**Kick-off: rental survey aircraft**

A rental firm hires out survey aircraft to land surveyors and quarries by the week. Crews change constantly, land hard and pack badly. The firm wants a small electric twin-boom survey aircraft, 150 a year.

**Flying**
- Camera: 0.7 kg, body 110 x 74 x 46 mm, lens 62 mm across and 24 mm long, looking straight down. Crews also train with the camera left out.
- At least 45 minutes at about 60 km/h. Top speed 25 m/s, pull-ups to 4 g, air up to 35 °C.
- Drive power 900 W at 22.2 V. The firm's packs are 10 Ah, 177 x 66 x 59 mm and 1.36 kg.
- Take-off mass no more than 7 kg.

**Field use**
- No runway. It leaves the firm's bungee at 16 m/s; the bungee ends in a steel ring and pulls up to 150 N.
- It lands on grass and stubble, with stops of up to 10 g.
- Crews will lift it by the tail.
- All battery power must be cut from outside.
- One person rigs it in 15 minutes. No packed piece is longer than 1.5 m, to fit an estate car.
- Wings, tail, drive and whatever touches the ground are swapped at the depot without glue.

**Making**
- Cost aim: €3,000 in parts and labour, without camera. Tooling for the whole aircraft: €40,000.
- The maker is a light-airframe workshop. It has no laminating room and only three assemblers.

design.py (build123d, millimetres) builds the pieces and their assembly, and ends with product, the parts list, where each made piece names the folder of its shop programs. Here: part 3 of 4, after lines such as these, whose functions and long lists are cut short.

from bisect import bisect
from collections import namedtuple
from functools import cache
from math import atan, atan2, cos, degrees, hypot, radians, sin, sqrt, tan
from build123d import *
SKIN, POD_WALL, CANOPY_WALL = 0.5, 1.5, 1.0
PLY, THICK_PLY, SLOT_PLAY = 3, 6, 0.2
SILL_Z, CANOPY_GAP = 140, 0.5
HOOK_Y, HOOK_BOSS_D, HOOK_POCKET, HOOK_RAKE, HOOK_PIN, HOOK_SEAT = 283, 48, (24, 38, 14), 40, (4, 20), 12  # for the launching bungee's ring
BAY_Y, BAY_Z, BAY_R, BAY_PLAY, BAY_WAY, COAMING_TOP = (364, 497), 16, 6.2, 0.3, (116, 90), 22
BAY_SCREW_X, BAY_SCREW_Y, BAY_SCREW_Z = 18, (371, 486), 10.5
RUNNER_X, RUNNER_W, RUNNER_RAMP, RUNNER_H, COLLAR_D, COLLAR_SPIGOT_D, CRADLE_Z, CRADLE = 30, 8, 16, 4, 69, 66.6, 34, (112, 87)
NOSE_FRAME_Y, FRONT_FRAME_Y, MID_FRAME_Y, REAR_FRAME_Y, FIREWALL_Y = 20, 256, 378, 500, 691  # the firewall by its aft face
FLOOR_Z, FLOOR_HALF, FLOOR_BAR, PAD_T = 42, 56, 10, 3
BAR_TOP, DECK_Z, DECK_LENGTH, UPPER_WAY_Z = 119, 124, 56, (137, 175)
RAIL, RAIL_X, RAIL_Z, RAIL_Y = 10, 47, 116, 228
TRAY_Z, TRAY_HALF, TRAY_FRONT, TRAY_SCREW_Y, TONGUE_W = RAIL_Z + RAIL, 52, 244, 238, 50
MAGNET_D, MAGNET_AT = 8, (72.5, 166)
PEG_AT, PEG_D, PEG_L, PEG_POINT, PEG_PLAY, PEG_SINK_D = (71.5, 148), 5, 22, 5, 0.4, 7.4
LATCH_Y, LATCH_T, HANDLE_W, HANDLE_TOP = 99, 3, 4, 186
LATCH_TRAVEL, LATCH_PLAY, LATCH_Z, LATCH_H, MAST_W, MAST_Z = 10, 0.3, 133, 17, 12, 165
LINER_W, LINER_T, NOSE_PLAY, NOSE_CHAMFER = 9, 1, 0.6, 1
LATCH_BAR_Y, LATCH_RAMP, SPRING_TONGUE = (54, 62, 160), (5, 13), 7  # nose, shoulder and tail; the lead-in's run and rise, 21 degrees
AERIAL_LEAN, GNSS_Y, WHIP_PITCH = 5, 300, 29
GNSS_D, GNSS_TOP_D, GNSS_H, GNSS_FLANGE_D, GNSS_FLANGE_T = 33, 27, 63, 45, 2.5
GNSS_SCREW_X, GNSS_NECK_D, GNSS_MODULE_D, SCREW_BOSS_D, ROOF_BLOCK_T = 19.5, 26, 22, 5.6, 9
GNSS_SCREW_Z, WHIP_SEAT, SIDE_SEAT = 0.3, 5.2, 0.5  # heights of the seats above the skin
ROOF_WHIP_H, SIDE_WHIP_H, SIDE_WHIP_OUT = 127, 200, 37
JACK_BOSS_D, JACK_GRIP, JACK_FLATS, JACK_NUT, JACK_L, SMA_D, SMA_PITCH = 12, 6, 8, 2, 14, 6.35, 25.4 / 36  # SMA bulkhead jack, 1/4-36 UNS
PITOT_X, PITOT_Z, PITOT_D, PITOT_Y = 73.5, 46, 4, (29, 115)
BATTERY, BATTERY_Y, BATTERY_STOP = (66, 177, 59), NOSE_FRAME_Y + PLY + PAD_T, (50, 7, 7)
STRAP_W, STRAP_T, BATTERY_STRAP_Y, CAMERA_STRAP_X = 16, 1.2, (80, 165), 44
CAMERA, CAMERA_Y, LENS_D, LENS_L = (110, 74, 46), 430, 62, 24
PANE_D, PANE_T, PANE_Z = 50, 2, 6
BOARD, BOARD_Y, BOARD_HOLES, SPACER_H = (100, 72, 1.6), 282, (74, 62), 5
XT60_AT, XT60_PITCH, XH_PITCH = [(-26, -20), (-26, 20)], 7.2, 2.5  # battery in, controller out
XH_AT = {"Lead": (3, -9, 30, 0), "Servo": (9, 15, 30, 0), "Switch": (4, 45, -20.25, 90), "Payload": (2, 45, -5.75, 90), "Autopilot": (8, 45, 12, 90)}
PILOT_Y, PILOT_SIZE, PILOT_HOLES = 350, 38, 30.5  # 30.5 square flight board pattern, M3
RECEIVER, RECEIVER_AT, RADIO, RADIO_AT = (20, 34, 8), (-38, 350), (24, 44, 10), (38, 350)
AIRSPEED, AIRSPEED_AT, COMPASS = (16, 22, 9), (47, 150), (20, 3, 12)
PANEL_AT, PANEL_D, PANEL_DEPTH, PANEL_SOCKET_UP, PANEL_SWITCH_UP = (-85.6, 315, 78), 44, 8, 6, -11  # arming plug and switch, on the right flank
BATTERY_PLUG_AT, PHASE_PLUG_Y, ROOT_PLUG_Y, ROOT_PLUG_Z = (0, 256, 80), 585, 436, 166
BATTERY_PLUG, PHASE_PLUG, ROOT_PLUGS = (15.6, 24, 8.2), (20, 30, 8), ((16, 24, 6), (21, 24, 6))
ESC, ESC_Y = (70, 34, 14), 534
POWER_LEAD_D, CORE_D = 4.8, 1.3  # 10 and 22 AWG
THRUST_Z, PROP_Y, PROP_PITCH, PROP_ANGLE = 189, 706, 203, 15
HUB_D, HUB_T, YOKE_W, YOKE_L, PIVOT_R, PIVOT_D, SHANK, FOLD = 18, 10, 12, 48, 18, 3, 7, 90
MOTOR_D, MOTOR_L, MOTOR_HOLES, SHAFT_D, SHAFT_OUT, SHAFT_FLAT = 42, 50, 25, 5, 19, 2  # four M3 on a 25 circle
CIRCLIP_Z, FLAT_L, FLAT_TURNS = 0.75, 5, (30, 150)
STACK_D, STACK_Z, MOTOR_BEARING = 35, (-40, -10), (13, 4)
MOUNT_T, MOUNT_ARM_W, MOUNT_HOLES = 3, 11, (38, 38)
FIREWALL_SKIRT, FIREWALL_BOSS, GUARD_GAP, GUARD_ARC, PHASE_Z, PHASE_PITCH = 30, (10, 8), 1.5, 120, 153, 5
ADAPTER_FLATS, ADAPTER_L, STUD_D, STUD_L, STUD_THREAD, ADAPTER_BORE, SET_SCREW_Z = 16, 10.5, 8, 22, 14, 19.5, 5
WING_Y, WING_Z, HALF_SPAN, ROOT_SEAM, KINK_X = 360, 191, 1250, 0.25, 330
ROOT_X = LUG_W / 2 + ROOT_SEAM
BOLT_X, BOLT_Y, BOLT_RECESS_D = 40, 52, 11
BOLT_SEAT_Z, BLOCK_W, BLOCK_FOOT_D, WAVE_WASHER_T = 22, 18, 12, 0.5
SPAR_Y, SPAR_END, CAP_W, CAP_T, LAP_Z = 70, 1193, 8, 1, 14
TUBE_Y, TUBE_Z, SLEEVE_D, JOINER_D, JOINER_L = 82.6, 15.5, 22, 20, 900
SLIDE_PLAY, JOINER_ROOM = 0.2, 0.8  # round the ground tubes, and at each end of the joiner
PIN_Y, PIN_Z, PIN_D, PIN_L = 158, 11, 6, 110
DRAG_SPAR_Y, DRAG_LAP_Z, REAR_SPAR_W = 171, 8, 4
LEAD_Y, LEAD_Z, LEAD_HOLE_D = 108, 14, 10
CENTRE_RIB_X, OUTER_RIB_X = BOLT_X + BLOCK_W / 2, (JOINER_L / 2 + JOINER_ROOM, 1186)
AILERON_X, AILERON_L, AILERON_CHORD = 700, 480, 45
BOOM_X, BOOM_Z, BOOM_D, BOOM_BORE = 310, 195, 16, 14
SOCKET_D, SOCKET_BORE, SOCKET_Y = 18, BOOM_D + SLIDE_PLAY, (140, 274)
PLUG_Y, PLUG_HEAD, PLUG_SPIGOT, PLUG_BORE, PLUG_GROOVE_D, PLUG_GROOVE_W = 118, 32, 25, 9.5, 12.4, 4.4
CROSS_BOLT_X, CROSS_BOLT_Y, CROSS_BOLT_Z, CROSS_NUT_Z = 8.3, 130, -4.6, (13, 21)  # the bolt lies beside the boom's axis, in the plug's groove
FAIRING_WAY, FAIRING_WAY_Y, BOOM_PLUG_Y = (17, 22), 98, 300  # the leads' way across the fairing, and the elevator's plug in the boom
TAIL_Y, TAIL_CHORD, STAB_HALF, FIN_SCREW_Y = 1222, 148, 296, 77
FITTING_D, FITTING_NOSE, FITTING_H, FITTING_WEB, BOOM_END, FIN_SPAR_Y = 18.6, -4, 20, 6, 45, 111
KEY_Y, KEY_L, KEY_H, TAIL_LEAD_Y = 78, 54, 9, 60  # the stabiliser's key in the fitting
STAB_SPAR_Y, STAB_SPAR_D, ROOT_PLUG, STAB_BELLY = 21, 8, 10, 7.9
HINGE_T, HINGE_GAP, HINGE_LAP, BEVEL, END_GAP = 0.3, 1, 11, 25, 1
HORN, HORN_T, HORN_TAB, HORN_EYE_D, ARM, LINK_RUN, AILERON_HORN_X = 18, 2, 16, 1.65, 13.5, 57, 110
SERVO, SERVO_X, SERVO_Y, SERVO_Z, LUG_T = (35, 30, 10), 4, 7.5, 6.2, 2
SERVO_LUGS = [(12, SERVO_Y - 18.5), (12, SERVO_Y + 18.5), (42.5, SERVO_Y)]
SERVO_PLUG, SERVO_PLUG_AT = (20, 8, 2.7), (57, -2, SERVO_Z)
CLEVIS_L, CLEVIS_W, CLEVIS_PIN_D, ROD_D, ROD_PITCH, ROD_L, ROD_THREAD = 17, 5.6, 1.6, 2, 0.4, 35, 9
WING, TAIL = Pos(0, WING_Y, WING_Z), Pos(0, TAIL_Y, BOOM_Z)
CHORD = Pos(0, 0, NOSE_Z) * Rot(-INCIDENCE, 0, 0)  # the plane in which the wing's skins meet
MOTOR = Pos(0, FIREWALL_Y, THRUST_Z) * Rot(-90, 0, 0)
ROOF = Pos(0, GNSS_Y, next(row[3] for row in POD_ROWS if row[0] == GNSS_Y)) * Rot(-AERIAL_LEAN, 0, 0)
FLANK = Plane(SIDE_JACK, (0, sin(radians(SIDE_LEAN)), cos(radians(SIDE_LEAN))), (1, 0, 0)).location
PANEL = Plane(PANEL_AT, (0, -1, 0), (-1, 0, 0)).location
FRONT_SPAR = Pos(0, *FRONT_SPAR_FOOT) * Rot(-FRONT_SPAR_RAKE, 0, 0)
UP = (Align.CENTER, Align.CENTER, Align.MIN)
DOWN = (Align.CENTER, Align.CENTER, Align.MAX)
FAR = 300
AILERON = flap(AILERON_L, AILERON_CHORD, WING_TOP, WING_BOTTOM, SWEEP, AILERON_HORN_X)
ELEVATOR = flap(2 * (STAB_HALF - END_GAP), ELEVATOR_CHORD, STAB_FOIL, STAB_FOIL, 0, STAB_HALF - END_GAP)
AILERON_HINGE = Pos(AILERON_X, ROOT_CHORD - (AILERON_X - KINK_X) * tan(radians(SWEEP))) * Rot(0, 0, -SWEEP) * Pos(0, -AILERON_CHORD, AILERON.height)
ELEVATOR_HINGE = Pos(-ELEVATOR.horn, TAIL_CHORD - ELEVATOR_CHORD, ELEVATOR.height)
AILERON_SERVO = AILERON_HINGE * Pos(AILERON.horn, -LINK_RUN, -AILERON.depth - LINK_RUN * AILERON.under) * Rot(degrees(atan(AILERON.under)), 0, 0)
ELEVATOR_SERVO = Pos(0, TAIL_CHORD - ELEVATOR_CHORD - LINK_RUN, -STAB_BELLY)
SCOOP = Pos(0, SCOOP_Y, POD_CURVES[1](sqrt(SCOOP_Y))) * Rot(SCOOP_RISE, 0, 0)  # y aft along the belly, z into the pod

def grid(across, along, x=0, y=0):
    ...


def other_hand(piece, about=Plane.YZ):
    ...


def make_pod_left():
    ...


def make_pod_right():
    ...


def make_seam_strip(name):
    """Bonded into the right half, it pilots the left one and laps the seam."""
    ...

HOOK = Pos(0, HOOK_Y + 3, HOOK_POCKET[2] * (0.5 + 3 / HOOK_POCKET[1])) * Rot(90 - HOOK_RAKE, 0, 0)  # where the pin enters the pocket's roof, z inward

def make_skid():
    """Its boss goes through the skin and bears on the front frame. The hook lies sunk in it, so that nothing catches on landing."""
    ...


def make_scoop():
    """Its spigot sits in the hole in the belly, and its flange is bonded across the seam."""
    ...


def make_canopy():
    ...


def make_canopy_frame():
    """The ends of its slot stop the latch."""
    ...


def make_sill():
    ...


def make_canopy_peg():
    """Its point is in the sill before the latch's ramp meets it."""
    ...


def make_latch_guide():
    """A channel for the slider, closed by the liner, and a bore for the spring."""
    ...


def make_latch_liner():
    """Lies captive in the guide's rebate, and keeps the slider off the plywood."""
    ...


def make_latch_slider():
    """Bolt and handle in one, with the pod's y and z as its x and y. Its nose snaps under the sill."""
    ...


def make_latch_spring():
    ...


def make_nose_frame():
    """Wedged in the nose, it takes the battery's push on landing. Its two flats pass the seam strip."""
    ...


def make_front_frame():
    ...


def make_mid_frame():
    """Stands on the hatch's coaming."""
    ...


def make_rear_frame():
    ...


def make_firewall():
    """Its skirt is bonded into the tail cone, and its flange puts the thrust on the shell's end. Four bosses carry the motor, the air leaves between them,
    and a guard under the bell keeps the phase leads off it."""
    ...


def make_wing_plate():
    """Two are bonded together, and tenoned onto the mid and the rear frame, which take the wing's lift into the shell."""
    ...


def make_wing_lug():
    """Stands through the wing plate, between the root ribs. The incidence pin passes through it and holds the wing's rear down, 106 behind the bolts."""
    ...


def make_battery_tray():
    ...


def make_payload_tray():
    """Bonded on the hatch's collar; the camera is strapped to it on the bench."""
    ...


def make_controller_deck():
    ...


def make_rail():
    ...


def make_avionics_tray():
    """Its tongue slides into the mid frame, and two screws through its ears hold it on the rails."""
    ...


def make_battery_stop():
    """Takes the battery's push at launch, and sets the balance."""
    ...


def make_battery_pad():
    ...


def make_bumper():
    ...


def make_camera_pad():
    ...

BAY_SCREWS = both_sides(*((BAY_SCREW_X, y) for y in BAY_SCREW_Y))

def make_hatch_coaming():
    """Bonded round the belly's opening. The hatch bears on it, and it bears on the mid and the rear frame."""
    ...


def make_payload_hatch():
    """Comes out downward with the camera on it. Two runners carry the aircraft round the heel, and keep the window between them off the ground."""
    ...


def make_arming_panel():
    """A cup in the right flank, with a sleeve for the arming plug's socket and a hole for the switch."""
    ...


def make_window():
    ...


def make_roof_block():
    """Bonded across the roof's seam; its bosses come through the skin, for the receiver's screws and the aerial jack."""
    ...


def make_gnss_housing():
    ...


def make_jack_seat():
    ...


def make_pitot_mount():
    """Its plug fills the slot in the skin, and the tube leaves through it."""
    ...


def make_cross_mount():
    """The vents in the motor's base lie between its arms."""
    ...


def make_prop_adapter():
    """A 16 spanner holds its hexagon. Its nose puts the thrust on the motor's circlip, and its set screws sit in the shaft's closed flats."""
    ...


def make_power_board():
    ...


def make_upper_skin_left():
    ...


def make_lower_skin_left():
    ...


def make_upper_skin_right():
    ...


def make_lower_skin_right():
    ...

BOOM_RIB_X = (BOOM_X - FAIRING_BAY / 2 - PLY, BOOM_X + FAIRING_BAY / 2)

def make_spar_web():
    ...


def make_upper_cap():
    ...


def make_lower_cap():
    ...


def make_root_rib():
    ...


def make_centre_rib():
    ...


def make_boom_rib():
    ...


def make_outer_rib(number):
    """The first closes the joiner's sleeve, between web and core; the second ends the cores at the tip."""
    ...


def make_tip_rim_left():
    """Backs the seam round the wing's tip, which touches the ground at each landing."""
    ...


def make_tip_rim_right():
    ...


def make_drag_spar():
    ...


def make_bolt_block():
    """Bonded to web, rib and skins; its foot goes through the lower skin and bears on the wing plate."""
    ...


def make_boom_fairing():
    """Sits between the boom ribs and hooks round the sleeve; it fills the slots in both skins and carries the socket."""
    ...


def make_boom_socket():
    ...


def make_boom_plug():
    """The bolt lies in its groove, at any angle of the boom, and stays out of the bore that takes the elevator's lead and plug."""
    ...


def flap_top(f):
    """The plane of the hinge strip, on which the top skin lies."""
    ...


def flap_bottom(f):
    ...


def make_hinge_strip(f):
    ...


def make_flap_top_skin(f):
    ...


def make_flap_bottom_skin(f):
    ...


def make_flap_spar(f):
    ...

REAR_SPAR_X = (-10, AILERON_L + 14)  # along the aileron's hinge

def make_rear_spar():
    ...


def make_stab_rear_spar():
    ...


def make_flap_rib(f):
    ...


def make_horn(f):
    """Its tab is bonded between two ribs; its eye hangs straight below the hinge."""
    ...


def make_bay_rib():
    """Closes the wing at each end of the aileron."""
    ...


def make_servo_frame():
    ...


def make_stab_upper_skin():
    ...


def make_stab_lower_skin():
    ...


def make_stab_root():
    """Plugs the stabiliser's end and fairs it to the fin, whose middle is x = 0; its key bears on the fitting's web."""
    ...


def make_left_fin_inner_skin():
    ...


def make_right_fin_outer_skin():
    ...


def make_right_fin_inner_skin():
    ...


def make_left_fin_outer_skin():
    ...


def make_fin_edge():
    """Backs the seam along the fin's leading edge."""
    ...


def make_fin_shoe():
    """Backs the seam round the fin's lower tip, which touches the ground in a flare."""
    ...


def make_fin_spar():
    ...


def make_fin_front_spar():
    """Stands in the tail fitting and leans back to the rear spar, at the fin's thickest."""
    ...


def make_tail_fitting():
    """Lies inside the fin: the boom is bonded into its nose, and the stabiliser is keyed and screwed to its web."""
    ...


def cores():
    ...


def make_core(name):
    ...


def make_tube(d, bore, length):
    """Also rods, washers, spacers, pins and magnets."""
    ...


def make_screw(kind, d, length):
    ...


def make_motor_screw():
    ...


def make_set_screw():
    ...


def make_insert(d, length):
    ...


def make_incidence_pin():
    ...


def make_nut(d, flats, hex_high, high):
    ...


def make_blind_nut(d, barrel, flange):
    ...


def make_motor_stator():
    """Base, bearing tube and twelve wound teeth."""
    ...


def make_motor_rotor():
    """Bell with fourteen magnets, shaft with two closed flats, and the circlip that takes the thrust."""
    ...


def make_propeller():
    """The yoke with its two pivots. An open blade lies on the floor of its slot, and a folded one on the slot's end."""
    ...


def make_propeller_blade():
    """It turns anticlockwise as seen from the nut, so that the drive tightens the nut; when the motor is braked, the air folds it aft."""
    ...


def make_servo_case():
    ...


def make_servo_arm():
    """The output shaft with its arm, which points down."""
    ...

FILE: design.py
def make_clevis():
    """The pin's axis is x; the rod enters from +y."""
    with BuildPart() as p:
        with BuildSketch(Plane.YZ):
            SlotCenterPoint((4.5, 0), (0, 0), 4.4)
            Circle(CLEVIS_PIN_D / 2 - 0.015, mode=Mode.SUBTRACT)
        extrude(amount=CLEVIS_W / 2, both=True)
        with Locations(Pos(0, CLEVIS_L, 0) * Rot(-90, 0, 0)):
            Cylinder(2.1, CLEVIS_L / 2, align=DOWN)
            Hole(ROD_D / 2, CLEVIS_L / 2 - 0.5)
        Box(HORN_T + 0.3, 14, 10, mode=Mode.SUBTRACT)
    return p.part


def make_aerial_jack():
    with BuildPart() as p:
        with BuildSketch():
            RegularPolygon(JACK_FLATS / 2, 6, major_radius=False)
        extrude(amount=-JACK_NUT)
        Cylinder(2, 9, align=DOWN)
        Cylinder(SMA_D / 2, JACK_L, align=UP)
    return p.part


WHIP_THREAD = JACK_L - JACK_GRIP - JACK_NUT


def make_roof_whip():
    top = ROOF_WHIP_H - WHIP_SEAT - JACK_NUT
    with BuildPart() as p:
        with BuildSketch(Plane.XZ) as s:
            Polygon((0, 0), (4.8, 0), (4.8, 14), (4.4, 16), (4.2, 0.62 * top), (3.5, 0.7 * top), (3.4, top), (0, top), align=None)
            fillet(s.vertices().group_by(Axis.Y)[-1].sort_by(Axis.X)[-1], 2.5)
        revolve(axis=Axis.Z)
        Cylinder(SMA_D / 2, WHIP_THREAD + 0.5, align=UP, mode=Mode.SUBTRACT)
    return p.part


def make_side_whip():
    """The coupling stands along z, the mast along x."""
    with BuildPart() as p:
        with BuildSketch(Plane.XY.offset(SIDE_WHIP_OUT)) as s:
            Polygon((-8, 0), (SIDE_WHIP_H, 0), (SIDE_WHIP_H, 2.8), (0.75 * SIDE_WHIP_H, 3.2), (0.52 * SIDE_WHIP_H, 6.2), (22, 6.2), (20, 6.6), (-8, 6.6), align=None)
            fillet([v for v in s.vertices() if v.Y > 0 and not 0 < v.X < SIDE_WHIP_H], 2.2)
        revolve(axis=Axis((0, 0, SIDE_WHIP_OUT), (1, 0, 0)))
        Cylinder(6.3, 19, align=UP)
        Cylinder(5.4, SIDE_WHIP_OUT, align=UP)
        Cylinder(SMA_D / 2, WHIP_THREAD + 0.5, align=UP, mode=Mode.SUBTRACT)
    return p.part


def make_gnss_module():
    with BuildPart() as p:
        with Locations((0, 0, 1 - ROOF_BLOCK_T)):
            Cylinder(GNSS_MODULE_D / 2, 16, align=UP)
            Cylinder(GNSS_MODULE_D / 2 - 2, GNSS_H + 3, align=UP)
    return p.part


def make_pitot_tube():
    """Ram air leaves at its end, static air by the nipple."""
    length = PITOT_Y[1] - PITOT_Y[0]
    with BuildPart() as p:
        Cylinder(PITOT_D / 2, length, align=DOWN)
        fillet(p.edges().sort_by(Axis.Z)[0], 1.2)
        with Locations((0, 0, -2.5)):
            Cylinder(1.2, 7, rotation=(0, -90, 0), align=UP)
        Cylinder(0.5, FAR, mode=Mode.SUBTRACT)
    return p.part


def make_case(size, r=1.5):
    """Battery, radios and sensor."""
    with BuildPart() as p:
        Box(*size, align=UP)
        fillet(p.edges().filter_by(Axis.Y), r)
    return p.part


def make_camera():
    with BuildPart() as p:
        Box(*CAMERA, align=UP)
        fillet(p.edges().filter_by(Axis.X).group_by(Axis.Z)[-1], 4)
        Cylinder(LENS_D / 2, LENS_L, align=DOWN)
        chamfer(p.edges().sort_by(Axis.Z)[0], 3)
        with Locations((0, 0, -LENS_L)):
            Cylinder(15, 1.5, align=UP, mode=Mode.SUBTRACT)
    return p.part


def make_strap(across, high):
    """A loop round a load, its pad and the tray."""
    with BuildPart() as p:
        for grown, mode in ((STRAP_T, Mode.ADD), (0, Mode.SUBTRACT)):
            with BuildSketch(Plane.XZ) as s:
                with Locations((0, -grown)):
                    Rectangle(across + 2 * grown, PLY + PAD_T + high + 2 * grown, align=(Align.CENTER, Align.MIN))
                fillet(s.vertices().group_by(Axis.Y)[-1], 4 + grown)
            extrude(amount=STRAP_W / 2, both=True, mode=mode)
    return p.part


def make_speed_controller():
    with BuildPart() as p:
        Box(*ESC, align=UP)
        fillet(p.edges().filter_by(Axis.Y).group_by(Axis.Z)[-1], 4)
        with Locations((0, 0, ESC[2])):
            with GridLocations(4.5, 0, 13, 1):
                Box(2.5, ESC[1], 4, align=DOWN, mode=Mode.SUBTRACT)
    return p.part


def make_autopilot():
    with BuildPart() as p:
        with BuildSketch():
            RectangleRounded(PILOT_SIZE, PILOT_SIZE, 3)
            with Locations(*grid(PILOT_HOLES, PILOT_HOLES)):
                Circle(1.6, mode=Mode.SUBTRACT)
        extrude(amount=BOARD[2])
        with Locations((0, 0, BOARD[2])):
            Box(14, 14, 1.4, align=UP)
            with PolarLocations(PILOT_SIZE / 2 - 2.5, 4):
                Box(5, 21, 4.4, align=UP)
    return p.part


def make_arming_switch():
    with BuildPart() as p:
        with Locations((0, 0, -PLY)):
            Box(13, 8, 10, align=DOWN)
            Box(10, 0.8, 15.1, align=DOWN)
            Cylinder(3, PLY + 5, align=UP)
        Cylinder(1.5, 14.7, align=UP)
    return p.part


def connector_outline(wide, deep, key):
    """The cut corners let the plug in one way only; they lie at pin 1, which on an XT60 is minus."""
    with BuildSketch() as s:
        Rectangle(wide, deep)
        chamfer(s.vertices().group_by(Axis.X)[0], key)
    return s.sketch


PLUG_GRIP = 0.04
Connector = namedtuple("Connector", "wide deep high key poles pitch pin plug")
XT60 = Connector(15.6, 8.2, 16, 2.2, 2, XT60_PITCH, 4.3, 8.5)  # male on the board for the battery, female for the controller; drawn alike
XT90 = Connector(21, 10.5, 20, 3, 2, 11, 4.5, 14)
XH = {kind: Connector(poles * XH_PITCH + 2.4, 5.8, 7, 0.8, poles, XH_PITCH, 0.8, 3) for kind, (poles, *_) in XH_AT.items()}


def make_socket(c):
    outer, inner = connector_outline(c.wide, c.deep, c.key), connector_outline(c.wide - 1.6, c.deep - 1.6, c.key)
    with BuildPart() as p:
        extrude(outer, c.high)
        extrude(Pos(0, 0, c.high) * inner, -5, mode=Mode.SUBTRACT)
        with GridLocations(c.pitch, 0, c.poles, 1):
            Cylinder(c.pin / 2, BOARD[2] + 1.5, align=DOWN)
    return p.part


def make_plug(c):
    outer, inner = connector_outline(c.wide, c.deep, c.key), connector_outline(c.wide - 1.6 + PLUG_GRIP, c.deep - 1.6 + PLUG_GRIP, c.key)
    with BuildPart() as p:
        extrude(outer, c.plug)
        extrude(inner, -4.8)
    return p.part


def make_arming_plug():
    """Its two poles are bridged; a finger pulls it by its eye."""
    plug = make_plug(XT90)
    with BuildPart() as p:
        add(plug)
        with BuildSketch(Plane.XZ):
            with Locations((0, XT90.plug + 2)):
                Circle(XT90.wide / 2 - 1)
                Circle(XT90.wide / 2 - 4, mode=Mode.SUBTRACT)
        extrude(amount=2, both=True)
    return p.part


def make_lead_connector(size):
    # Plug and socket are one shape, which hangs on its leads along y
    outline = connector_outline(size[0], size[2], size[2] / 4)
    with BuildPart() as p:
        extrude(Plane.XZ * outline, size[1] / 2, both=True)
    return p.part


def make_servo_connector():
    # Plug and socket are one shape, which hangs on its leads and is drawn out through the hatch
    with BuildPart() as p:
        Box(*SERVO_PLUG, align=(Align.MIN, Align.CENTER, Align.CENTER))
        chamfer(p.edges().filter_by(Axis.X).group_by(Axis.Z)[-1], 0.6)
    return p.part


# ---- Places. Of a pair, copy 1 is on the left and copy 2 on the right; of the servo pieces, copy 3 works the elevator

def across(place, axis=0, middle=0.0):
    """The place on the other side of the aircraft, for a piece that is symmetric along that axis of its own."""
    plane, flip = Plane(place), lambda v: Vector(-v.X, v.Y, v.Z)
    ways = [plane.x_dir, plane.y_dir, plane.z_dir]
    x, _, z = (flip(way) * (-1 if k == axis else 1) for k, way in enumerate(ways))
    return Plane(flip(plane.origin + ways[axis] * 2 * middle), x, z).location


def pair(piece, *places, axis=2):
    middle = tuple(piece.bounding_box().center())[axis]
    return [side * piece for place in places for side in (place, across(place, axis, middle))]


def copies(piece, *places):
    return [place * piece for place in places]


def upright(y, thickness=PLY):
    return Pos(0, y + thickness, 0) * Rot(90, 0, 0)


def edgewise(x):
    return Plane.YZ.offset(x).location


ALONG_X, ALONG_Y, OVER = Rot(0, 90, 0), Rot(-90, 0, 0), Rot(180, 0, 0)
SKINS = WING * CHORD
HINGES = [SKINS * AILERON_HINGE, across(SKINS * AILERON_HINGE), TAIL * ELEVATOR_HINGE]
SERVOS = [SKINS * AILERON_SERVO, across(SKINS * AILERON_SERVO), TAIL * ELEVATOR_SERVO]
HORNS = [hinge * Pos(x, 0, -HORN) for hinge, x in zip(HINGES, (AILERON.horn, -AILERON.horn, ELEVATOR.horn))]
ARMS = [servo * Pos(0, 0, SERVO_Z - ARM) for servo in SERVOS]
LINKS = [Plane(arm.position, Plane(arm).x_dir, Plane(arm).x_dir.cross(horn.position - arm.position)).location for arm, horn in zip(ARMS, HORNS)]
LINK_L = [(horn.position - arm.position).length for arm, horn in zip(ARMS, HORNS)]
PIN_PLACES = [link * Pos(0, end * length, 0) * Rot(0, 0, 180 * end) for end in (0, 1) for link, length in zip(LINKS, LINK_L)]
BOOMS = [WING * Pos(x, PLUG_Y, BOOM_Z - WING_Z) * ALONG_Y for x in (BOOM_X, -BOOM_X)]
FAIRINGS = [WING * Pos(x, 0, 0) for x in (BOOM_X, -BOOM_X)]
CROSS_BOLTS = [fairing * Pos(CROSS_BOLT_X, CROSS_BOLT_Y, 0) for fairing in FAIRINGS]
BOOM_CONNECTOR = WING * Pos(BOOM_X, BOOM_PLUG_Y, BOOM_Z - WING_Z) * Rot(0, 0, 90)
ROOT_CONNECTORS = [Pos(hand * (size[0] / 2 + 3), ROOT_PLUG_Y, ROOT_PLUG_Z) for hand, size in zip((1, -1), ROOT_PLUGS)]
COMPASS_SEAT = FAIRINGS[1] * Pos(0, FAIRING_WAY_Y + COMPASS[1] / 2, LEAD_Z - 1 - COMPASS[2] / 2)
FINS = [TAIL * Pos(BOOM_X, 0, 0), TAIL * Pos(-BOOM_X, 0, 0)]
STAB_ROOTS = [FINS[0], FINS[1] * Rot(0, 180, 0)]
FIN_SKIN = Rot(0, -90, 0)
STATOR, SPIN = MOTOR * Rot(0, 0, 45), MOTOR * Rot(0, 0, -PROP_ANGLE)
HUB = SPIN * Pos(0, 0, PROP_Y - FIREWALL_Y)
BLADES = [HUB * Pos(0, 0, HUB_T / 2) * Rot(0, 0, turn) for turn in (0, 180)]
ARMING_SOCKET, ARMING_SWITCH = PANEL * Pos(0, PANEL_SOCKET_UP, -XT90.high), PANEL * Pos(0, PANEL_SWITCH_UP, -PANEL_DEPTH)
JACKS = [FLANK * Pos(0, 0, SIDE_SEAT), ROOF * Pos(0, WHIP_PITCH, WHIP_SEAT)]
FLOOR, SHELF, CAMERA_Z = FLOOR_Z + PLY, TRAY_Z + PLY, CRADLE_Z + PLY + PAD_T
BOARD_TOP = Pos(0, BOARD_Y, SHELF + SPACER_H + BOARD[2])
POSTS = [*grid(*BOARD_HOLES, y=BOARD_Y), *grid(PILOT_HOLES, PILOT_HOLES, y=PILOT_Y)]
POWER_SOCKETS = [BOARD_TOP * Pos(*at) for at in XT60_AT]
XH_SOCKETS = {kind: BOARD_TOP * Pos(x, y) * Rot(0, 0, turn) for kind, (_, x, y, turn) in XH_AT.items()}
BATTERY_MIDDLE = BATTERY_Y + BATTERY[1] / 2
BOOM_L, SLEEVE_L, STAB_SPAR_L = TAIL_Y + BOOM_END - WING_Y - PLUG_Y - PLUG_HEAD, OUTER_RIB_X[0] - ROOT_X, 2 * STAB_HALF - 1
FLAP_RIB_X = {f: (f.horn - HORN_T / 2 - PLY, f.horn + HORN_T / 2, 0, *between, f.length - PLY) for f, between in ((AILERON, (230, 350)), (ELEVATOR, (145, 442)))}


def in_bays(piece, *places, axis):
    """A copy in each servo bay; the left aileron's bay is the mirror image of the right one's."""
    return [copy for place in places for copy in (*pair(piece, SERVOS[1] * place, axis=axis)[::-1], SERVOS[2] * place * piece)]


def inner_cores(name):
    return pair(make_core(name), WING * cores()[name].place, axis=0)


def flap_places(f):
    return {"hinge": flap_top(f) * Pos(0, -REAR_SPAR_W - HINGE_GAP / 2, -HINGE_T / 2), "top": flap_top(f) * Pos(0, HINGE_GAP / 2, HINGE_T / 2),
            "bottom": flap_bottom(f) * Pos(0, 0, -SKIN), "horn": edgewise(f.horn - HORN_T / 2)}


ON_AILERON = {key: HINGES[0] * place for key, place in flap_places(AILERON).items()}
ON_ELEVATOR = {key: HINGES[2] * place for key, place in flap_places(ELEVATOR).items()}


# ---- Words for the product

def made(name, material, finish=None, **more):
    return {name: {"folder": name.lower().replace(" ", "_"), "material": material, "finish": finish or material, **more}}


def bought(name, what, material=None, finish=None, grams=None, **more):
    return {name: {"bought": what, **({"material": material, "finish": finish or material, "grams": grams} if material else {}), **more}}


def thread(male, d, pitch, start, end):
    return {"male": male, "d": d, "pitch": pitch, "from": list(start), "to": list(end)}


def named(name, *numbers):
    return [f"{name}-{n}" for n in numbers]


def joined(how, copy, *others):
    return [[copy, other, how] for other in others]


def glued(copy, *others):
    return joined("glue", copy, *others)


def at(place, *point):
    return [round(v, 4) for v in (place * Pos(*point or (0, 0, 0))).position]


def way(place, *direction):
    return [round(v, 5) for v in (place * Pos(*direction)).position - place.position]


def put(what, direction=None, travel=40):
    return {"put": [what] if isinstance(what, str) else list(what), **({"from": list(direction), "travel": travel} if direction else {})}


def led_in(what, *path):
    return {"put": [what], "path": [list(move) for move in path]}


def group(name, *steps):
    return {"group": name, "steps": list(steps)}


def lead(d, finish, *corners):
    """A cable along straight runs, with bends of a little over three diameters' radius between them."""
    points = [Vector(*corner) for corner in corners]
    runs = [(b - a).normalized() for a, b in zip(points, points[1:])]
    through = [(points[0], runs[0])]
    for corner, before, after in zip(points[1:], runs, runs[1:]):
        reach = max(3.2 * d * tan(radians(before.get_angle(after)) / 2), d)
        through += [(corner - before * reach, before), (corner + after * reach, after)]
    through.append((points[-1], runs[-1]))
    return {"d": d, "finish": finish, "through": [["airframe", [round(v, 2) for v in point], [round(v, 4) for v in run]] for point, run in through]}

def servo_lead(side, *corners):
    """Pulse, supply and ground, side by side as the board's pins are; side is the way across them at the start."""
    points, sides, side = [Vector(*corner) for corner in corners], [Vector(*side)], Vector(*side)
    runs = [(b - a).normalized() for a, b in zip(points, points[1:])]
    for before, after in zip(runs, runs[1:]):
        sides.append(side - before * (side.dot(before + after) / before.dot(before + after)))
        side = sides[-1] - after * sides[-1].dot(after)
    return [lead(CORE_D, f"{colour} plastic", *(tuple(point + step * k * CORE_D) for point, step in zip(points, [*sides, side]))) for k, colour in ((-1, "orange"), (0, "red"), (1, "brown"))]


LEFT, RIGHT, AFT, FORE, ABOVE, BELOW = (1, 0, 0), (-1, 0, 0), (0, 1, 0), (0, -1, 0), (0, 0, 1), (0, 0, -1)
SIDES = {1: "left", 2: "right"}
SURFACES = {1: "left aileron", 2: "right aileron", 3: "elevator"}


def flap_copies(n):
    """Hinge strip, spar, top skin, bottom skin, horn and ribs."""
    kind, k = ("Aileron", n) if n < 3 else ("Elevator", 1)
    return [*(f"{kind} {piece}-{k}" for piece in ("hinge", "spar", "top skin", "bottom skin", "horn")), *named(f"{kind} rib", *(range(n, 13, 2) if n < 3 else range(1, 7)))]


def flap_joins(n):
    hinge, spar, top, bottom, horn, *ribs = flap_copies(n)
    return [*glued(hinge, spar, top), *glued(spar, bottom, horn, *ribs), *glued(top, horn, *ribs), *glued(bottom, *ribs), *glued(horn, *ribs[:2])]


def flap_group(n):
    hinge, spar, top, bottom, horn, *ribs = flap_copies(n)
    down, up = way(HINGES[n - 1], *BELOW), way(HINGES[n - 1], *ABOVE)
    return group(SURFACES[n], put(top), put(hinge, down), put(spar, down), put(ribs, down), put(bottom, down), put(horn, down))


def servo_steps(n):
    down, side = way(SERVOS[n - 1], *BELOW), way(SERVOS[n - 1], *LEFT)
    return [put([f"Servo-{n}", f"Servo arm-{n}"], down), put(named("Servo screw", n, n + 3, n + 6), down), put(f"Servo cover-{n}", down),
            put(named("Cover screw", *range(n, 13, 3)), down),
            group(f"{SURFACES[n]} link", put(f"Pushrod-{n}"),
                  *(put(f"{name}-{k}", way(LINKS[n - 1], *end), 15) for name in ("Clevis nut", "Clevis") for k, end in ((n, FORE), (n + 3, AFT)))),
            put(f"@{SURFACES[n]} link", down), put(named("Clevis pin", n, n + 3), side, 10)]


def wing_ribs(n):
    return [f"Root rib-{n}", f"Centre rib-{n}", *named("Boom rib", n, n + 2), f"Outer rib 2-{n}"]


def wing_fillers(n):
    return [*(f"{name} core-{n}" for name in ("Inner nose", "Inner rear", "Trailing")), *(f"{name} {SIDES[n]}-1" for name in ("Outer nose core", "Outer rear core", "Tip rim"))]


def wing_joins(n):
    upper, lower, ribs, bay = f"Upper skin {SIDES[n]}-1", f"Lower skin {SIDES[n]}-1", wing_ribs(n), named("Bay rib", n, n + 2)
    inside = [*ribs, *bay, *wing_fillers(n), f"Drag spar-{n}", f"Bolt block-{n}", f"Boom fairing-{n}"]
    return [*glued(upper, lower, *inside, f"Upper cap-{n}", f"Aileron hinge-{n}"),
            *glued(lower, *inside, f"Lower cap-{n}", f"Rear spar-{n}", f"Servo frame-{n}"),
            *glued(f"Spar web-{n}", *ribs, f"Outer rib 1-{n}", f"Upper cap-{n}", f"Lower cap-{n}", f"Bolt block-{n}", f"Joiner sleeve-{n}"),
            *glued(f"Joiner sleeve-{n}", *ribs[:4], f"Outer rib 1-{n}", f"Boom fairing-{n}"),
            *glued(f"Drag spar-{n}", *ribs[:3]), *glued(f"Boom fairing-{n}", *ribs[2:4], f"Boom socket-{n}"), *glued(f"Bolt block-{n}", ribs[1]),
            *glued(f"Tip rim {SIDES[n]}-1", ribs[-1]),
            *glued(f"Rear spar-{n}", *bay, f"Aileron hinge-{n}")]


def wing_group(n):
    up, down, root = way(SKINS, *ABOVE), way(SKINS, *BELOW), RIGHT if n == 1 else LEFT
    return group(f"{SIDES[n]} wing", put(f"Spar web-{n}"), put(wing_ribs(n), ABOVE), put(f"Drag spar-{n}", BELOW),
                 group(f"{SIDES[n]} fairing", put(f"Boom fairing-{n}"), put(f"Boom nut-{n}", ABOVE, 25),
                       *([put("Compass-1", LEFT)] if n == 2 else []), put(f"Boom socket-{n}", AFT, 170)),
                 put(f"@{SIDES[n]} fairing", AFT, 180), put(f"Outer rib 1-{n}", AFT), put(f"Joiner sleeve-{n}", root, 460), put(f"Upper cap-{n}", ABOVE), put(f"Lower cap-{n}", BELOW),
                 put(f"Bolt block-{n}", FORE, 80), put(f"Rear spar-{n}", AFT, 60), put(named("Bay rib", n, n + 2), AFT), put(f"Lower skin {SIDES[n]}-1", down),
                 put([f"Servo frame-{n}", f"Servo connector-{n}"], ABOVE), put(wing_fillers(n), ABOVE),
                 flap_group(n), put(f"@{SURFACES[n]}", way(HINGES[n - 1], *AFT), 60),
                 put(f"Upper skin {SIDES[n]}-1", up), *servo_steps(n),
                 *([put("Incidence pin-1", root, 70), put("Wing joiner-1", root, 460)] if n == 1 else []))


def fin_joins(n):
    inner, outer = (f"{SIDES[n].title()} fin {face} skin-1" for face in ("inner", "outer"))
    fitting, spars = f"Tail fitting-{n}", (f"Fin spar-{n}", f"Fin front spar-{n}")
    inside = [fitting, *spars, f"Fin edge-{n}", f"Fin shoe-{n}"]
    return [*glued(inner, outer, *inside), *glued(outer, *inside), *glued(fitting, *spars, f"Boom-{n}"), *glued(f"Boom-{n}", f"Boom plug-{n}")]


def fin_group(n):
    inward, outward = (RIGHT, LEFT) if n == 1 else (LEFT, RIGHT)
    return group(f"{SIDES[n]} fin", put(f"Tail fitting-{n}"), put(f"Fin spar-{n}", AFT), put(f"Fin front spar-{n}", inward),
                 put(f"{SIDES[n].title()} fin inner skin-1", inward), put([f"Fin edge-{n}", f"Fin shoe-{n}"], outward), put(f"{SIDES[n].title()} fin outer skin-1", outward),
                 put(f"Boom-{n}", FORE, 60), put(f"Boom plug-{n}", FORE), *([put("Servo connector-4", FORE, 220)] if n == 1 else []))


def wiring():
    """Every lead inside the airframe."""
    red, black, grey = "red rubber", "black rubber", "grey plastic"
    pilot_top, port, esc_face, esc_z = SHELF + SPACER_H + 6, PILOT_SIZE / 2 - 2.5, ESC_Y - ESC[1] / 2, DECK_Z + PLY + ESC[2] / 2
    on_plug = lambda kind, x=0: at(XH_SOCKETS[kind], x, 0, XH[kind].high + XH[kind].plug)
    over = lambda point, z: (*point[:2], z)
    to_pilot = lambda x, y, z: ((x, PILOT_Y + y, z), (x, PILOT_Y + y, pilot_top))
    (_, plug_y, plug_z), riser, arch = BATTERY_PLUG_AT, -60.5, 178
    live, armed = (at(ARMING_SOCKET, side * XT90.pitch / 2, 0, -BOARD[2] - 1.5) for side in (-1, 1))
    cables = []
    for side, colour in ((1, red), (-1, black)):
        x, (source, load) = side * XT60_PITCH / 2, (at(socket, side * XT60_PITCH / 2, 0, XT60.high + XT60.plug) for socket in POWER_SOCKETS)
        harness, to_board = (x, plug_y + BATTERY_PLUG[1] / 2, plug_z), (over(source, arch), source)
        cables += [lead(POWER_LEAD_D, colour, (x, BATTERY_Y + BATTERY[1], plug_z), (x, plug_y - BATTERY_PLUG[1] / 2, plug_z)),
                   lead(POWER_LEAD_D, colour, load, over(load, 176), (load[0], 340, 176), (load[0], 400, 150), (load[0], 490, 147), (load[0], esc_face, esc_z))]
        if side > 0:
            cables += [lead(POWER_LEAD_D, red, harness, (x, live[1], plug_z), (-40, *live[1:]), live),
                       lead(POWER_LEAD_D, red, (armed[0] + 2, *armed[1:]), (riser, armed[1], arch), *to_board)]
        else:
            cables.append(lead(POWER_LEAD_D, black, harness, (x, 288, plug_z), (riser, 288, plug_z), (riser, 288, arch), *to_board))
    for x, colour in ((-PHASE_PITCH, red), (0, "yellow rubber"), (PHASE_PITCH, black)):
        cables += [lead(POWER_LEAD_D, colour, (x, esc_face + ESC[1], esc_z), (x, PHASE_PLUG_Y - PHASE_PLUG[1] / 2, esc_z)),
                   lead(POWER_LEAD_D, colour, (x, PHASE_PLUG_Y + PHASE_PLUG[1] / 2, esc_z), (x, 615, esc_z), (x, 655, PHASE_Z), (x, FIREWALL_Y - 3.5, PHASE_Z),
                        (x, FIREWALL_Y - 3.5, THRUST_Z - sqrt(MOTOR_D ** 2 / 4 - x * x) + 0.5))]
    throttle = on_plug("Lead")
    cables += servo_lead(LEFT, throttle, over(throttle, 156), (throttle[0], 480, 156), (throttle[0], esc_face, esc_z))
    run_z, root_in, root_out = WING_Z + LEAD_Z, ROOT_PLUG_Y - ROOT_PLUGS[0][1] / 2, ROOT_PLUG_Y + ROOT_PLUGS[0][1] / 2
    front, middle, rear = (WING_Y + LEAD_Y + step for step in (-2.1, 0, 2.1))
    right, left, elevator, compass = -8, 7, 15, -18  # where each meets its plug under the wing
    for k, (x, z) in enumerate(((right, 164), (left, 160), (elevator, 168))):
        start = on_plug("Servo", (k - 1) * 3 * XH_PITCH)
        cables += servo_lead(LEFT, start, over(start, z), (7.5, 335, z), (7.5, 385, z), (x, 408, ROOT_PLUG_Z), (x, root_in, ROOT_PLUG_Z))

    def into_wing(x, y, wide=3 * CORE_D):
        gap = (ROOT_X - wide / 2) * (1 if x > 0 else -1)
        return (x, root_out, ROOT_PLUG_Z), (x, y - 8, ROOT_PLUG_Z), (gap, y, WING_Z - 8), (gap, y, run_z)

    to_plug = lambda servo, hand: [at(servo * Pos(0, *SERVO_PLUG_AT[1:]), hand * (SERVO_PLUG_AT[0] + SERVO_PLUG[0] + run), 0, 0) for run in (8, 0)]
    for hand, x, y, servo in ((1, left, rear, SERVOS[0]), (-1, right, middle, SERVOS[1])):
        cables += servo_lead(LEFT, *into_wing(x, y), (hand * (AILERON_X - 20), y, run_z), *to_plug(servo, -hand))
    for hand, servo in zip((-1, 1, 1), SERVOS):
        cables += servo_lead(way(servo, *AFT), *(at(servo, hand * x, *SERVO_PLUG_AT[1:]) for x in (SERVO_PLUG_AT[0], SERVO_X + SERVO[0])))
    stab_y = TAIL_Y + TAIL_LEAD_Y
    cables += [*servo_lead(LEFT, *into_wing(elevator, front), (BOOM_X - 11, front, run_z), (BOOM_X, front, BOOM_Z), at(BOOM_CONNECTOR)),
               *servo_lead(ABOVE, at(BOOM_CONNECTOR, SERVO_PLUG[0], 0, 0), (BOOM_X, stab_y, BOOM_Z), (STAB_HALF / 3, stab_y, BOOM_Z), *to_plug(SERVOS[2], 1)),
               lead(2, grey, *to_pilot(-port, 8, ROOT_PLUG_Z)[::-1], (compass, root_in, ROOT_PLUG_Z)),
               lead(2, grey, *into_wing(compass, front, 2), (12 - BOOM_X, front, run_z), at(COMPASS_SEAT, 0, COMPASS[1] / 2, COMPASS[2] / 2 + 1))]
    pilot, payload, arming, camera_top = on_plug("Autopilot"), on_plug("Payload"), on_plug("Switch"), CAMERA_Z + CAMERA[2]
    (air_x, air_y), air_z, (radio_x, radio_y), (rx_x, rx_y) = AIRSPEED_AT, FLOOR + AIRSPEED[2] / 2, RADIO_AT, RECEIVER_AT
    (side_jack, roof_jack), switch = (at(jack, 0, 0, -JACK_GRIP - 9) for jack in JACKS), at(ARMING_SWITCH, 0, 0, -PLY - 15.1)
    cables += [lead(3.5, grey, pilot, over(pilot, 170), *to_pilot(port, -4, 170)),
               lead(3, black, at(ROOF, 0, 0, 1 - ROOF_BLOCK_T), at(ROOF, 0, 0, -28), *to_pilot(-3, -port, 172)),
               lead(2, grey, (rx_x, rx_y, SHELF + RECEIVER[2]), (rx_x, rx_y, 148), *to_pilot(-port, 0, 148)),
               lead(2, grey, (radio_x, radio_y + 7, SHELF + RADIO[2]), (radio_x, radio_y + 7, 148), *to_pilot(port, 7, 148)),
               lead(2, grey, (air_x, air_y + AIRSPEED[1] / 2, air_z), (air_x, 210, air_z), (56, 210, 152), (56, PILOT_Y + port, 152), *to_pilot(4, port, 152)),
               lead(3, black, payload, over(payload, 158), (30, 300, 158), (30, CAMERA_Y, 158), (30, CAMERA_Y, camera_top)),
               lead(2, grey, *to_pilot(-5, port, 149)[::-1], (-5, CAMERA_Y, 149), (-5, CAMERA_Y, camera_top)),
               lead(3, red, switch, (-30, *switch[1:]), (61, 295, 85), (61, 285, 165), over(arming, 165), arming),
               lead(1.8, black, (rx_x, rx_y - 13, SHELF + RECEIVER[2]), (rx_x, rx_y - 13, 184), at(JACKS[1], 0, 0, -JACK_GRIP - 21), roof_jack),
               lead(1.8, black, (radio_x + RADIO[0] / 2, 336, SHELF + 5), (63, 336, SHELF + 5), (63, 310, side_jack[2]), (60, *side_jack[1:]), side_jack),
               lead(3, "clear", (PITOT_X, PITOT_Y[1], PITOT_Z), (PITOT_X, 128, PITOT_Z), (70, air_y + 4, air_z), (air_x + AIRSPEED[0] / 2, air_y + 4, air_z)),
               lead(3, "clear", (PITOT_X - 7, PITOT_Y[1] - 2.5, PITOT_Z), (air_x, PITOT_Y[1] - 2.5, air_z), (air_x, air_y - AIRSPEED[1] / 2, air_z))]
    return cables


if __name__ == "__main__":
    m3_screw, m3_insert, tapping, magnet = make_screw("cap", 3, 12), make_insert(3, 6), make_screw("pan", 2.2, 6.5), make_tube(MAGNET_D, 0, 3)
    servo_plug = make_servo_connector()
    assembly = Compound(children=[
        Pos() * make_pod_left(),  # Pod left-1
        Pos() * make_pod_right(),  # Pod right-1
        Pos() * make_seam_strip("Nose"),  # Nose strip-1
        Pos() * make_seam_strip("Keel"),  # Keel strip-1
        Pos() * make_seam_strip("Heel"),  # Heel strip-1
        Pos() * make_seam_strip("Roof"),  # Roof strip-1
        Pos() * make_skid(),  # Skid-1
        HOOK * Pos(0, 0, HOOK_SEAT - HOOK_PIN[1]) * make_tube(HOOK_PIN[0], 0, HOOK_PIN[1]),  # Launch hook-1
        SCOOP * make_scoop(),  # Scoop-1
        upright(NOSE_FRAME_Y) * make_nose_frame(),  # Nose frame-1
        upright(FRONT_FRAME_Y) * make_front_frame(),  # Front frame-1
        upright(MID_FRAME_Y) * make_mid_frame(),  # Mid frame-1
        upright(REAR_FRAME_Y) * make_rear_frame(),  # Rear frame-1
        Pos() * make_firewall(),  # Firewall-1
        Pos(0, 0, SILL_Z - PLY) * make_sill(),  # Sill-1
        *copies(make_wing_plate(), Pos(0, 0, WING_Z - PLY), Pos(0, 0, WING_Z - THICK_PLY)),  # Wing plate
        WING * Pos(0, PIN_Y, 0) * make_wing_lug(),  # Wing lug-1
        Pos(0, 0, FLOOR_Z) * make_battery_tray(),  # Battery tray-1
        Pos(0, 0, DECK_Z) * make_controller_deck(),  # Controller deck-1
        *pair(make_rail(), Pos(RAIL_X, RAIL_Y, RAIL_Z), axis=0),  # Rail
        *pair(make_blind_nut(3, 4, 9), Pos(RAIL_X, TRAY_SCREW_Y, RAIL_Z), axis=0),  # Tray nut
        *pair(make_blind_nut(5, 6.5, 15), WING * Pos(BOLT_X, BOLT_Y, -THICK_PLY), axis=0),  # Wing nut
        Pos() * make_hatch_coaming(),  # Hatch coaming-1
        *copies(m3_insert, *(Pos(x, y, COAMING_TOP) for x, y in BAY_SCREWS)),  # Hatch insert
        Pos() * make_payload_hatch(),  # Payload hatch-1
        *copies(make_screw("button", 3, 12), *(Pos(x, y, BAY_SCREW_Z) * OVER for x, y in BAY_SCREWS)),  # Hatch screw
        Pos(0, CAMERA_Y, CRADLE_Z) * make_payload_tray(),  # Payload tray-1
        Pos(0, CAMERA_Y, PANE_Z) * make_window(),  # Window-1

        Pos() * make_canopy(),  # Canopy-1
        Pos(0, 0, SILL_Z) * make_canopy_frame(),  # Canopy frame-1
        *pair(magnet, Pos(*MAGNET_AT, SILL_Z - PLY), Pos(*MAGNET_AT, SILL_Z), axis=0),  # Magnet
        *pair(make_canopy_peg(), Pos(*PEG_AT, SILL_Z), axis=0),  # Canopy peg
        Pos(0, 0, LATCH_Z) * make_latch_guide(),  # Latch guide-1
        Pos(0, 0, SILL_Z - LINER_T) * make_latch_liner(),  # Latch liner-1
        edgewise(-LATCH_T / 2) * make_latch_slider(),  # Latch slider-1
        Pos(0, LATCH_BAR_Y[2], LATCH_Z) * ALONG_Y * make_latch_spring(),  # Latch spring-1

        ROOF * make_roof_block(),  # Roof block-1
        ROOF * make_gnss_housing(),  # GNSS housing-1
        ROOF * make_gnss_module(),  # GNSS receiver-1
        *pair(tapping, ROOF * Pos(GNSS_SCREW_X, 0, GNSS_SCREW_Z), axis=0),  # GNSS screw
        FLANK * make_jack_seat(),  # Jack seat-1
        *copies(make_aerial_jack(), *(jack * Pos(0, 0, -JACK_GRIP) for jack in JACKS)),  # Aerial jack
        *copies(make_nut(SMA_D, JACK_FLATS, JACK_NUT, JACK_NUT), *JACKS),  # Jack nut
        JACKS[0] * Pos(0, 0, JACK_NUT) * make_side_whip(),  # Side whip-1
        JACKS[1] * Pos(0, 0, JACK_NUT) * make_roof_whip(),  # Roof whip-1
        Pos() * make_pitot_mount(),  # Pitot mount-1
        Pos(PITOT_X, PITOT_Y[1], PITOT_Z) * ALONG_Y * make_pitot_tube(),  # Pitot tube-1

        Pos(0, BATTERY_MIDDLE, FLOOR) * make_battery_pad(),  # Battery pad-1
        Pos(0, BATTERY_Y + BATTERY[1] + 0.5 + BATTERY_STOP[1] / 2, FLOOR) * make_battery_stop(),  # Battery stop-1
        upright(NOSE_FRAME_Y + PLY, PAD_T) * Pos(0, FLOOR + PAD_T + BATTERY[2] / 2) * make_bumper(),  # Bumper-1
        Pos(0, BATTERY_MIDDLE, FLOOR + PAD_T) * make_case(BATTERY, 4),  # Battery-1
        *copies(make_strap(BATTERY[0], BATTERY[2]), *(Pos(0, y, FLOOR_Z) for y in BATTERY_STRAP_Y)),  # Battery strap
        Pos(0, CAMERA_Y, CAMERA_Z - PAD_T) * make_camera_pad(),  # Camera pad-1
        Pos(0, CAMERA_Y, CAMERA_Z) * make_camera(),  # Camera-1
        *pair(make_strap(*CAMERA[1:]), Pos(CAMERA_STRAP_X, CAMERA_Y, CRADLE_Z) * Rot(0, 0, 90), axis=1),  # Camera strap
        Pos(*AIRSPEED_AT, FLOOR) * make_case(AIRSPEED),  # Airspeed sensor-1
        Pos(*BATTERY_PLUG_AT) * make_lead_connector(BATTERY_PLUG),  # Battery connector-1
        PANEL * make_arming_panel(),  # Arming panel-1
        ARMING_SOCKET * make_socket(XT90),  # Arming socket-1
        ARMING_SOCKET * Pos(0, 0, XT90.high) * make_arming_plug(),  # Arming plug-1
        ARMING_SWITCH * make_arming_switch(),  # Arming switch-1
        ARMING_SWITCH * make_nut(6, 8, 1.6, 1.6),  # Switch nut-1
        Pos(0, ESC_Y, DECK_Z + PLY) * make_speed_controller(),  # Speed controller-1
        Pos(0, ESC_Y, DECK_Z) * make_strap(ESC[0], ESC[2] - PAD_T),  # Controller strap-1
        Pos(0, PHASE_PLUG_Y, DECK_Z + PLY + ESC[2] / 2) * make_lead_connector(PHASE_PLUG),  # Phase connector-1
        Pos(0, 0, TRAY_Z) * make_avionics_tray(),  # Avionics tray-1
        *pair(m3_screw, Pos(RAIL_X, TRAY_SCREW_Y, SHELF), axis=0),  # Tray screw
        *copies(make_tube(6, 3.2, SPACER_H), *(Pos(x, y, SHELF) for x, y in POSTS[:4])),  # Board spacer
        *copies(make_tube(6, 3.1, SPACER_H), *(Pos(x, y, SHELF) for x, y in POSTS[4:])),  # Damper
        *copies(make_screw("cap", 3, 16), *(Pos(x, y, SHELF + SPACER_H + BOARD[2]) for x, y in POSTS)),  # Board screw
        *copies(make_nut(3, 5.5, 2.4, 4), *(Pos(x, y, TRAY_Z) * OVER for x, y in POSTS)),  # Board nut
        BOARD_TOP * Pos(0, 0, -BOARD[2]) * make_power_board(),  # Power board-1
        *copies(make_socket(XT60), *POWER_SOCKETS),  # Power socket
        *copies(make_plug(XT60), *(socket * Pos(0, 0, XT60.high) for socket in POWER_SOCKETS)),  # Power plug
        XH_SOCKETS["Lead"] * make_socket(XH["Lead"]),  # Lead socket-1
        XH_SOCKETS["Lead"] * Pos(0, 0, XH["Lead"].high) * make_plug(XH["Lead"]),  # Lead plug-1
        XH_SOCKETS["Servo"] * make_socket(XH["Servo"]),  # Servo socket-1
        XH_SOCKETS["Servo"] * Pos(0, 0, XH["Servo"].high) * make_plug(XH["Servo"]),  # Servo plug-1
        XH_SOCKETS["Switch"] * make_socket(XH["Switch"]),  # Switch socket-1
        XH_SOCKETS["Switch"] * Pos(0, 0, XH["Switch"].high) * make_plug(XH["Switch"]),  # Switch plug-1
        XH_SOCKETS["Payload"] * make_socket(XH["Payload"]),  # Payload socket-1
        XH_SOCKETS["Payload"] * Pos(0, 0, XH["Payload"].high) * make_plug(XH["Payload"]),  # Payload plug-1
        XH_SOCKETS["Autopilot"] * make_socket(XH["Autopilot"]),  # Autopilot socket-1
        XH_SOCKETS["Autopilot"] * Pos(0, 0, XH["Autopilot"].high) * make_plug(XH["Autopilot"]),  # Autopilot plug-1
        Pos(0, PILOT_Y, SHELF + SPACER_H) * make_autopilot(),  # Autopilot-1
        Pos(*RECEIVER_AT, SHELF) * make_case(RECEIVER),  # Control receiver-1
        Pos(*RADIO_AT, SHELF) * make_case(RADIO),  # Telemetry radio-1

        *copies(m3_insert, *(MOTOR * Pos(x, y, 0) for x, y in grid(*MOUNT_HOLES))),  # Firewall nut
        MOTOR * make_cross_mount(),  # Cross mount-1
        *copies(make_screw("button", 3, 10), *(MOTOR * Pos(x, y, MOUNT_T) for x, y in grid(*MOUNT_HOLES))),  # Mount screw
        *copies(make_motor_screw(), *(STATOR * Rot(0, 0, 90 * k) * Pos(MOTOR_HOLES / 2, 0, MOUNT_T) for k in range(4))),  # Motor screw
        STATOR * make_motor_stator(),  # Motor stator-1
        *copies(make_tube(MOTOR_BEARING[0], SHAFT_D, MOTOR_BEARING[1]), MOTOR * Pos(0, 0, -MOTOR_BEARING[1]), MOTOR * Pos(0, 0, STACK_Z[0])),  # Motor bearing
        SPIN * make_motor_rotor(),  # Motor rotor-1
        HUB * Pos(0, 0, -ADAPTER_L) * make_prop_adapter(),  # Prop adapter-1
        *copies(make_set_screw(), *(HUB * Rot(0, 0, turn) * Pos(SHAFT_FLAT + 6, 0, SET_SCREW_Z - ADAPTER_L) * ALONG_X for turn in FLAT_TURNS)),  # Set screw
        HUB * Pos(0, 0, HUB_T / 2) * make_propeller(),  # Propeller-1
        *copies(make_propeller_blade(), *BLADES),  # Propeller blade
        HUB * Pos(0, 0, HUB_T) * make_tube(16, 8.4, 1.6),  # Prop washer-1
        HUB * Pos(0, 0, HUB_T + 1.6) * make_nut(STUD_D, 13, 6.8, 9.2),  # Prop nut-1

        SKINS * make_upper_skin_left(),  # Upper skin left-1
        SKINS * make_lower_skin_left(),  # Lower skin left-1
        SKINS * make_upper_skin_right(),  # Upper skin right-1
        SKINS * make_lower_skin_right(),  # Lower skin right-1
        *pair(make_spar_web(), WING * upright(SPAR_Y - PLY / 2)),  # Spar web
        *pair(make_upper_cap(), WING * upright(SPAR_Y, 0)),  # Upper cap
        *pair(make_lower_cap(), WING * upright(SPAR_Y, 0)),  # Lower cap
        *pair(make_drag_spar(), WING * upright(DRAG_SPAR_Y - PLY / 2)),  # Drag spar
        *pair(make_rear_spar(), HINGES[0] * Pos(REAR_SPAR_X[0], 0, 0), axis=0),  # Rear spar
        *pair(make_root_rib(), WING * edgewise(ROOT_X)),  # Root rib
        *pair(make_centre_rib(), WING * edgewise(CENTRE_RIB_X)),  # Centre rib
        *pair(make_boom_rib(), *(WING * edgewise(x) for x in BOOM_RIB_X)),  # Boom rib
        *pair(make_outer_rib(1), WING * edgewise(OUTER_RIB_X[0])),  # Outer rib 1
        *pair(make_outer_rib(2), WING * edgewise(OUTER_RIB_X[1])),  # Outer rib 2
        *inner_cores("Inner nose core"),  # Inner nose core
        *inner_cores("Inner rear core"),  # Inner rear core
        *inner_cores("Trailing core"),  # Trailing core
        WING * cores()["Outer nose core"].place * make_core("Outer nose core"),  # Outer nose core left-1
        WING * cores()["Outer rear core"].place * make_core("Outer rear core"),  # Outer rear core left-1
        across(WING * cores()["Outer nose core"].place) * other_hand(make_core("Outer nose core")),  # Outer nose core right-1
        across(WING * cores()["Outer rear core"].place) * other_hand(make_core("Outer rear core")),  # Outer rear core right-1
        SKINS * make_tip_rim_left(),  # Tip rim left-1
        SKINS * make_tip_rim_right(),  # Tip rim right-1
        *pair(make_bay_rib(), *(HINGES[0] * edgewise(x) for x in (-END_GAP - PLY, AILERON_L + END_GAP))),  # Bay rib
        *pair(make_tube(SLEEVE_D, JOINER_D + SLIDE_PLAY, SLEEVE_L), WING * Pos(ROOT_X, TUBE_Y, TUBE_Z) * ALONG_X),  # Joiner sleeve
        WING * Pos(-JOINER_L / 2, TUBE_Y, TUBE_Z) * ALONG_X * make_tube(JOINER_D, JOINER_D - 4, JOINER_L),  # Wing joiner-1
        WING * Pos(-PIN_L / 2, PIN_Y, PIN_Z) * ALONG_X * make_incidence_pin(),  # Incidence pin-1
        *pair(make_bolt_block(), WING * Pos(BOLT_X, 0, 0), axis=0),  # Bolt block
        *pair(make_tube(10, 5.3, WAVE_WASHER_T), WING * Pos(BOLT_X, BOLT_Y, BOLT_SEAT_Z), axis=0),  # Wing washer
        *pair(make_screw("cap", 5, 30), WING * Pos(BOLT_X, BOLT_Y, BOLT_SEAT_Z + WAVE_WASHER_T), axis=0),  # Wing bolt
        ROOT_CONNECTORS[0] * make_lead_connector(ROOT_PLUGS[0]),  # Left wing connector-1
        ROOT_CONNECTORS[1] * make_lead_connector(ROOT_PLUGS[1]),  # Right wing connector-1
        COMPASS_SEAT * make_case(COMPASS),  # Compass-1
        *pair(make_hinge_strip(AILERON), ON_AILERON["hinge"]),  # Aileron hinge
        *pair(make_flap_spar(AILERON), HINGES[0], axis=0),  # Aileron spar
        *pair(make_flap_top_skin(AILERON), ON_AILERON["top"]),  # Aileron top skin
        *pair(make_flap_bottom_skin(AILERON), ON_AILERON["bottom"]),  # Aileron bottom skin
        *pair(make_horn(AILERON), ON_AILERON["horn"]),  # Aileron horn
        *pair(make_flap_rib(AILERON), *(HINGES[0] * edgewise(x) for x in FLAP_RIB_X[AILERON])),  # Aileron rib

        *copies(make_boom_fairing(), *FAIRINGS),  # Boom fairing
        *copies(make_boom_socket(), *(boom * Pos(0, 0, SOCKET_Y[0] - PLUG_Y) for boom in BOOMS)),  # Boom socket
        *copies(make_boom_plug(), *BOOMS),  # Boom plug
        *copies(make_tube(BOOM_D, BOOM_BORE, BOOM_L), *(boom * Pos(0, 0, PLUG_HEAD) for boom in BOOMS)),  # Boom
        *copies(make_tube(9, 4.3, WAVE_WASHER_T), *(bolt * Pos(0, 0, CROSS_BOLT_Z) * OVER for bolt in CROSS_BOLTS)),  # Boom washer
        *copies(make_screw("button", 4, 25), *(bolt * Pos(0, 0, CROSS_BOLT_Z - WAVE_WASHER_T) * OVER for bolt in CROSS_BOLTS)),  # Boom bolt
        *copies(make_insert(4, CROSS_NUT_Z[1] - CROSS_NUT_Z[0]), *(bolt * Pos(0, 0, CROSS_NUT_Z[1]) for bolt in CROSS_BOLTS)),  # Boom nut
        *copies(make_tail_fitting(), *FINS),  # Tail fitting
        *copies(make_fin_spar(), *(fin * upright(FIN_SPAR_Y) for fin in FINS)),  # Fin spar

        *copies(make_fin_front_spar(), *(fin * FRONT_SPAR * upright(0) for fin in FINS)),  # Fin front spar
        *copies(make_fin_edge(), *(fin * FIN_SKIN for fin in FINS)),  # Fin edge
        *copies(make_fin_shoe(), *(fin * FIN_SKIN for fin in FINS)),  # Fin shoe
        FINS[0] * FIN_SKIN * make_left_fin_inner_skin(),  # Left fin inner skin-1
        FINS[0] * FIN_SKIN * make_left_fin_outer_skin(),  # Left fin outer skin-1
        FINS[1] * FIN_SKIN * make_right_fin_inner_skin(),  # Right fin inner skin-1
        FINS[1] * FIN_SKIN * make_right_fin_outer_skin(),  # Right fin outer skin-1
        *copies(m3_screw, *(root * Pos(FITTING_WEB / 2, FIN_SCREW_Y, 0) * ALONG_X for root in STAB_ROOTS)),  # Fin screw
        *copies(m3_insert, *(root * Pos(-FITTING_WEB / 2, FIN_SCREW_Y, 0) * ALONG_X for root in STAB_ROOTS)),  # Fin insert
        *copies(make_stab_root(), *STAB_ROOTS),  # Stab root
        TAIL * make_stab_upper_skin(),  # Stab upper skin-1
        TAIL * make_stab_lower_skin(),  # Stab lower skin-1
        TAIL * Pos(-STAB_SPAR_L / 2, STAB_SPAR_Y, 0) * ALONG_X * make_tube(STAB_SPAR_D, STAB_SPAR_D - 2, STAB_SPAR_L),  # Stab spar-1
        TAIL * cores()["Stab core"].place * make_core("Stab core"),  # Stab core-1
        HINGES[2] * Pos(-END_GAP, 0, 0) * make_stab_rear_spar(),  # Stab rear spar-1
        ON_ELEVATOR["hinge"] * make_hinge_strip(ELEVATOR),  # Elevator hinge-1
        HINGES[2] * make_flap_spar(ELEVATOR),  # Elevator spar-1
        ON_ELEVATOR["top"] * make_flap_top_skin(ELEVATOR),  # Elevator top skin-1
        ON_ELEVATOR["bottom"] * make_flap_bottom_skin(ELEVATOR),  # Elevator bottom skin-1
        ON_ELEVATOR["horn"] * make_horn(ELEVATOR),  # Elevator horn-1
        *copies(make_flap_rib(ELEVATOR), *(HINGES[2] * edgewise(x) for x in FLAP_RIB_X[ELEVATOR])),  # Elevator rib

        *in_bays(make_servo_frame(), Pos(), axis=1),  # Servo frame
        *in_bays(make_servo_case(), Pos(), axis=2),  # Servo
        *in_bays(make_servo_arm(), Pos(0, 0, SERVO_Z), axis=1),  # Servo arm
        *in_bays(tapping, *(Pos(x, y, SERVO_Z - LUG_T / 2) * OVER for x, y in SERVO_LUGS), axis=0),  # Servo screw
        *[*in_bays(servo_plug, Pos(*SERVO_PLUG_AT), axis=1), BOOM_CONNECTOR * servo_plug],  # Servo connector
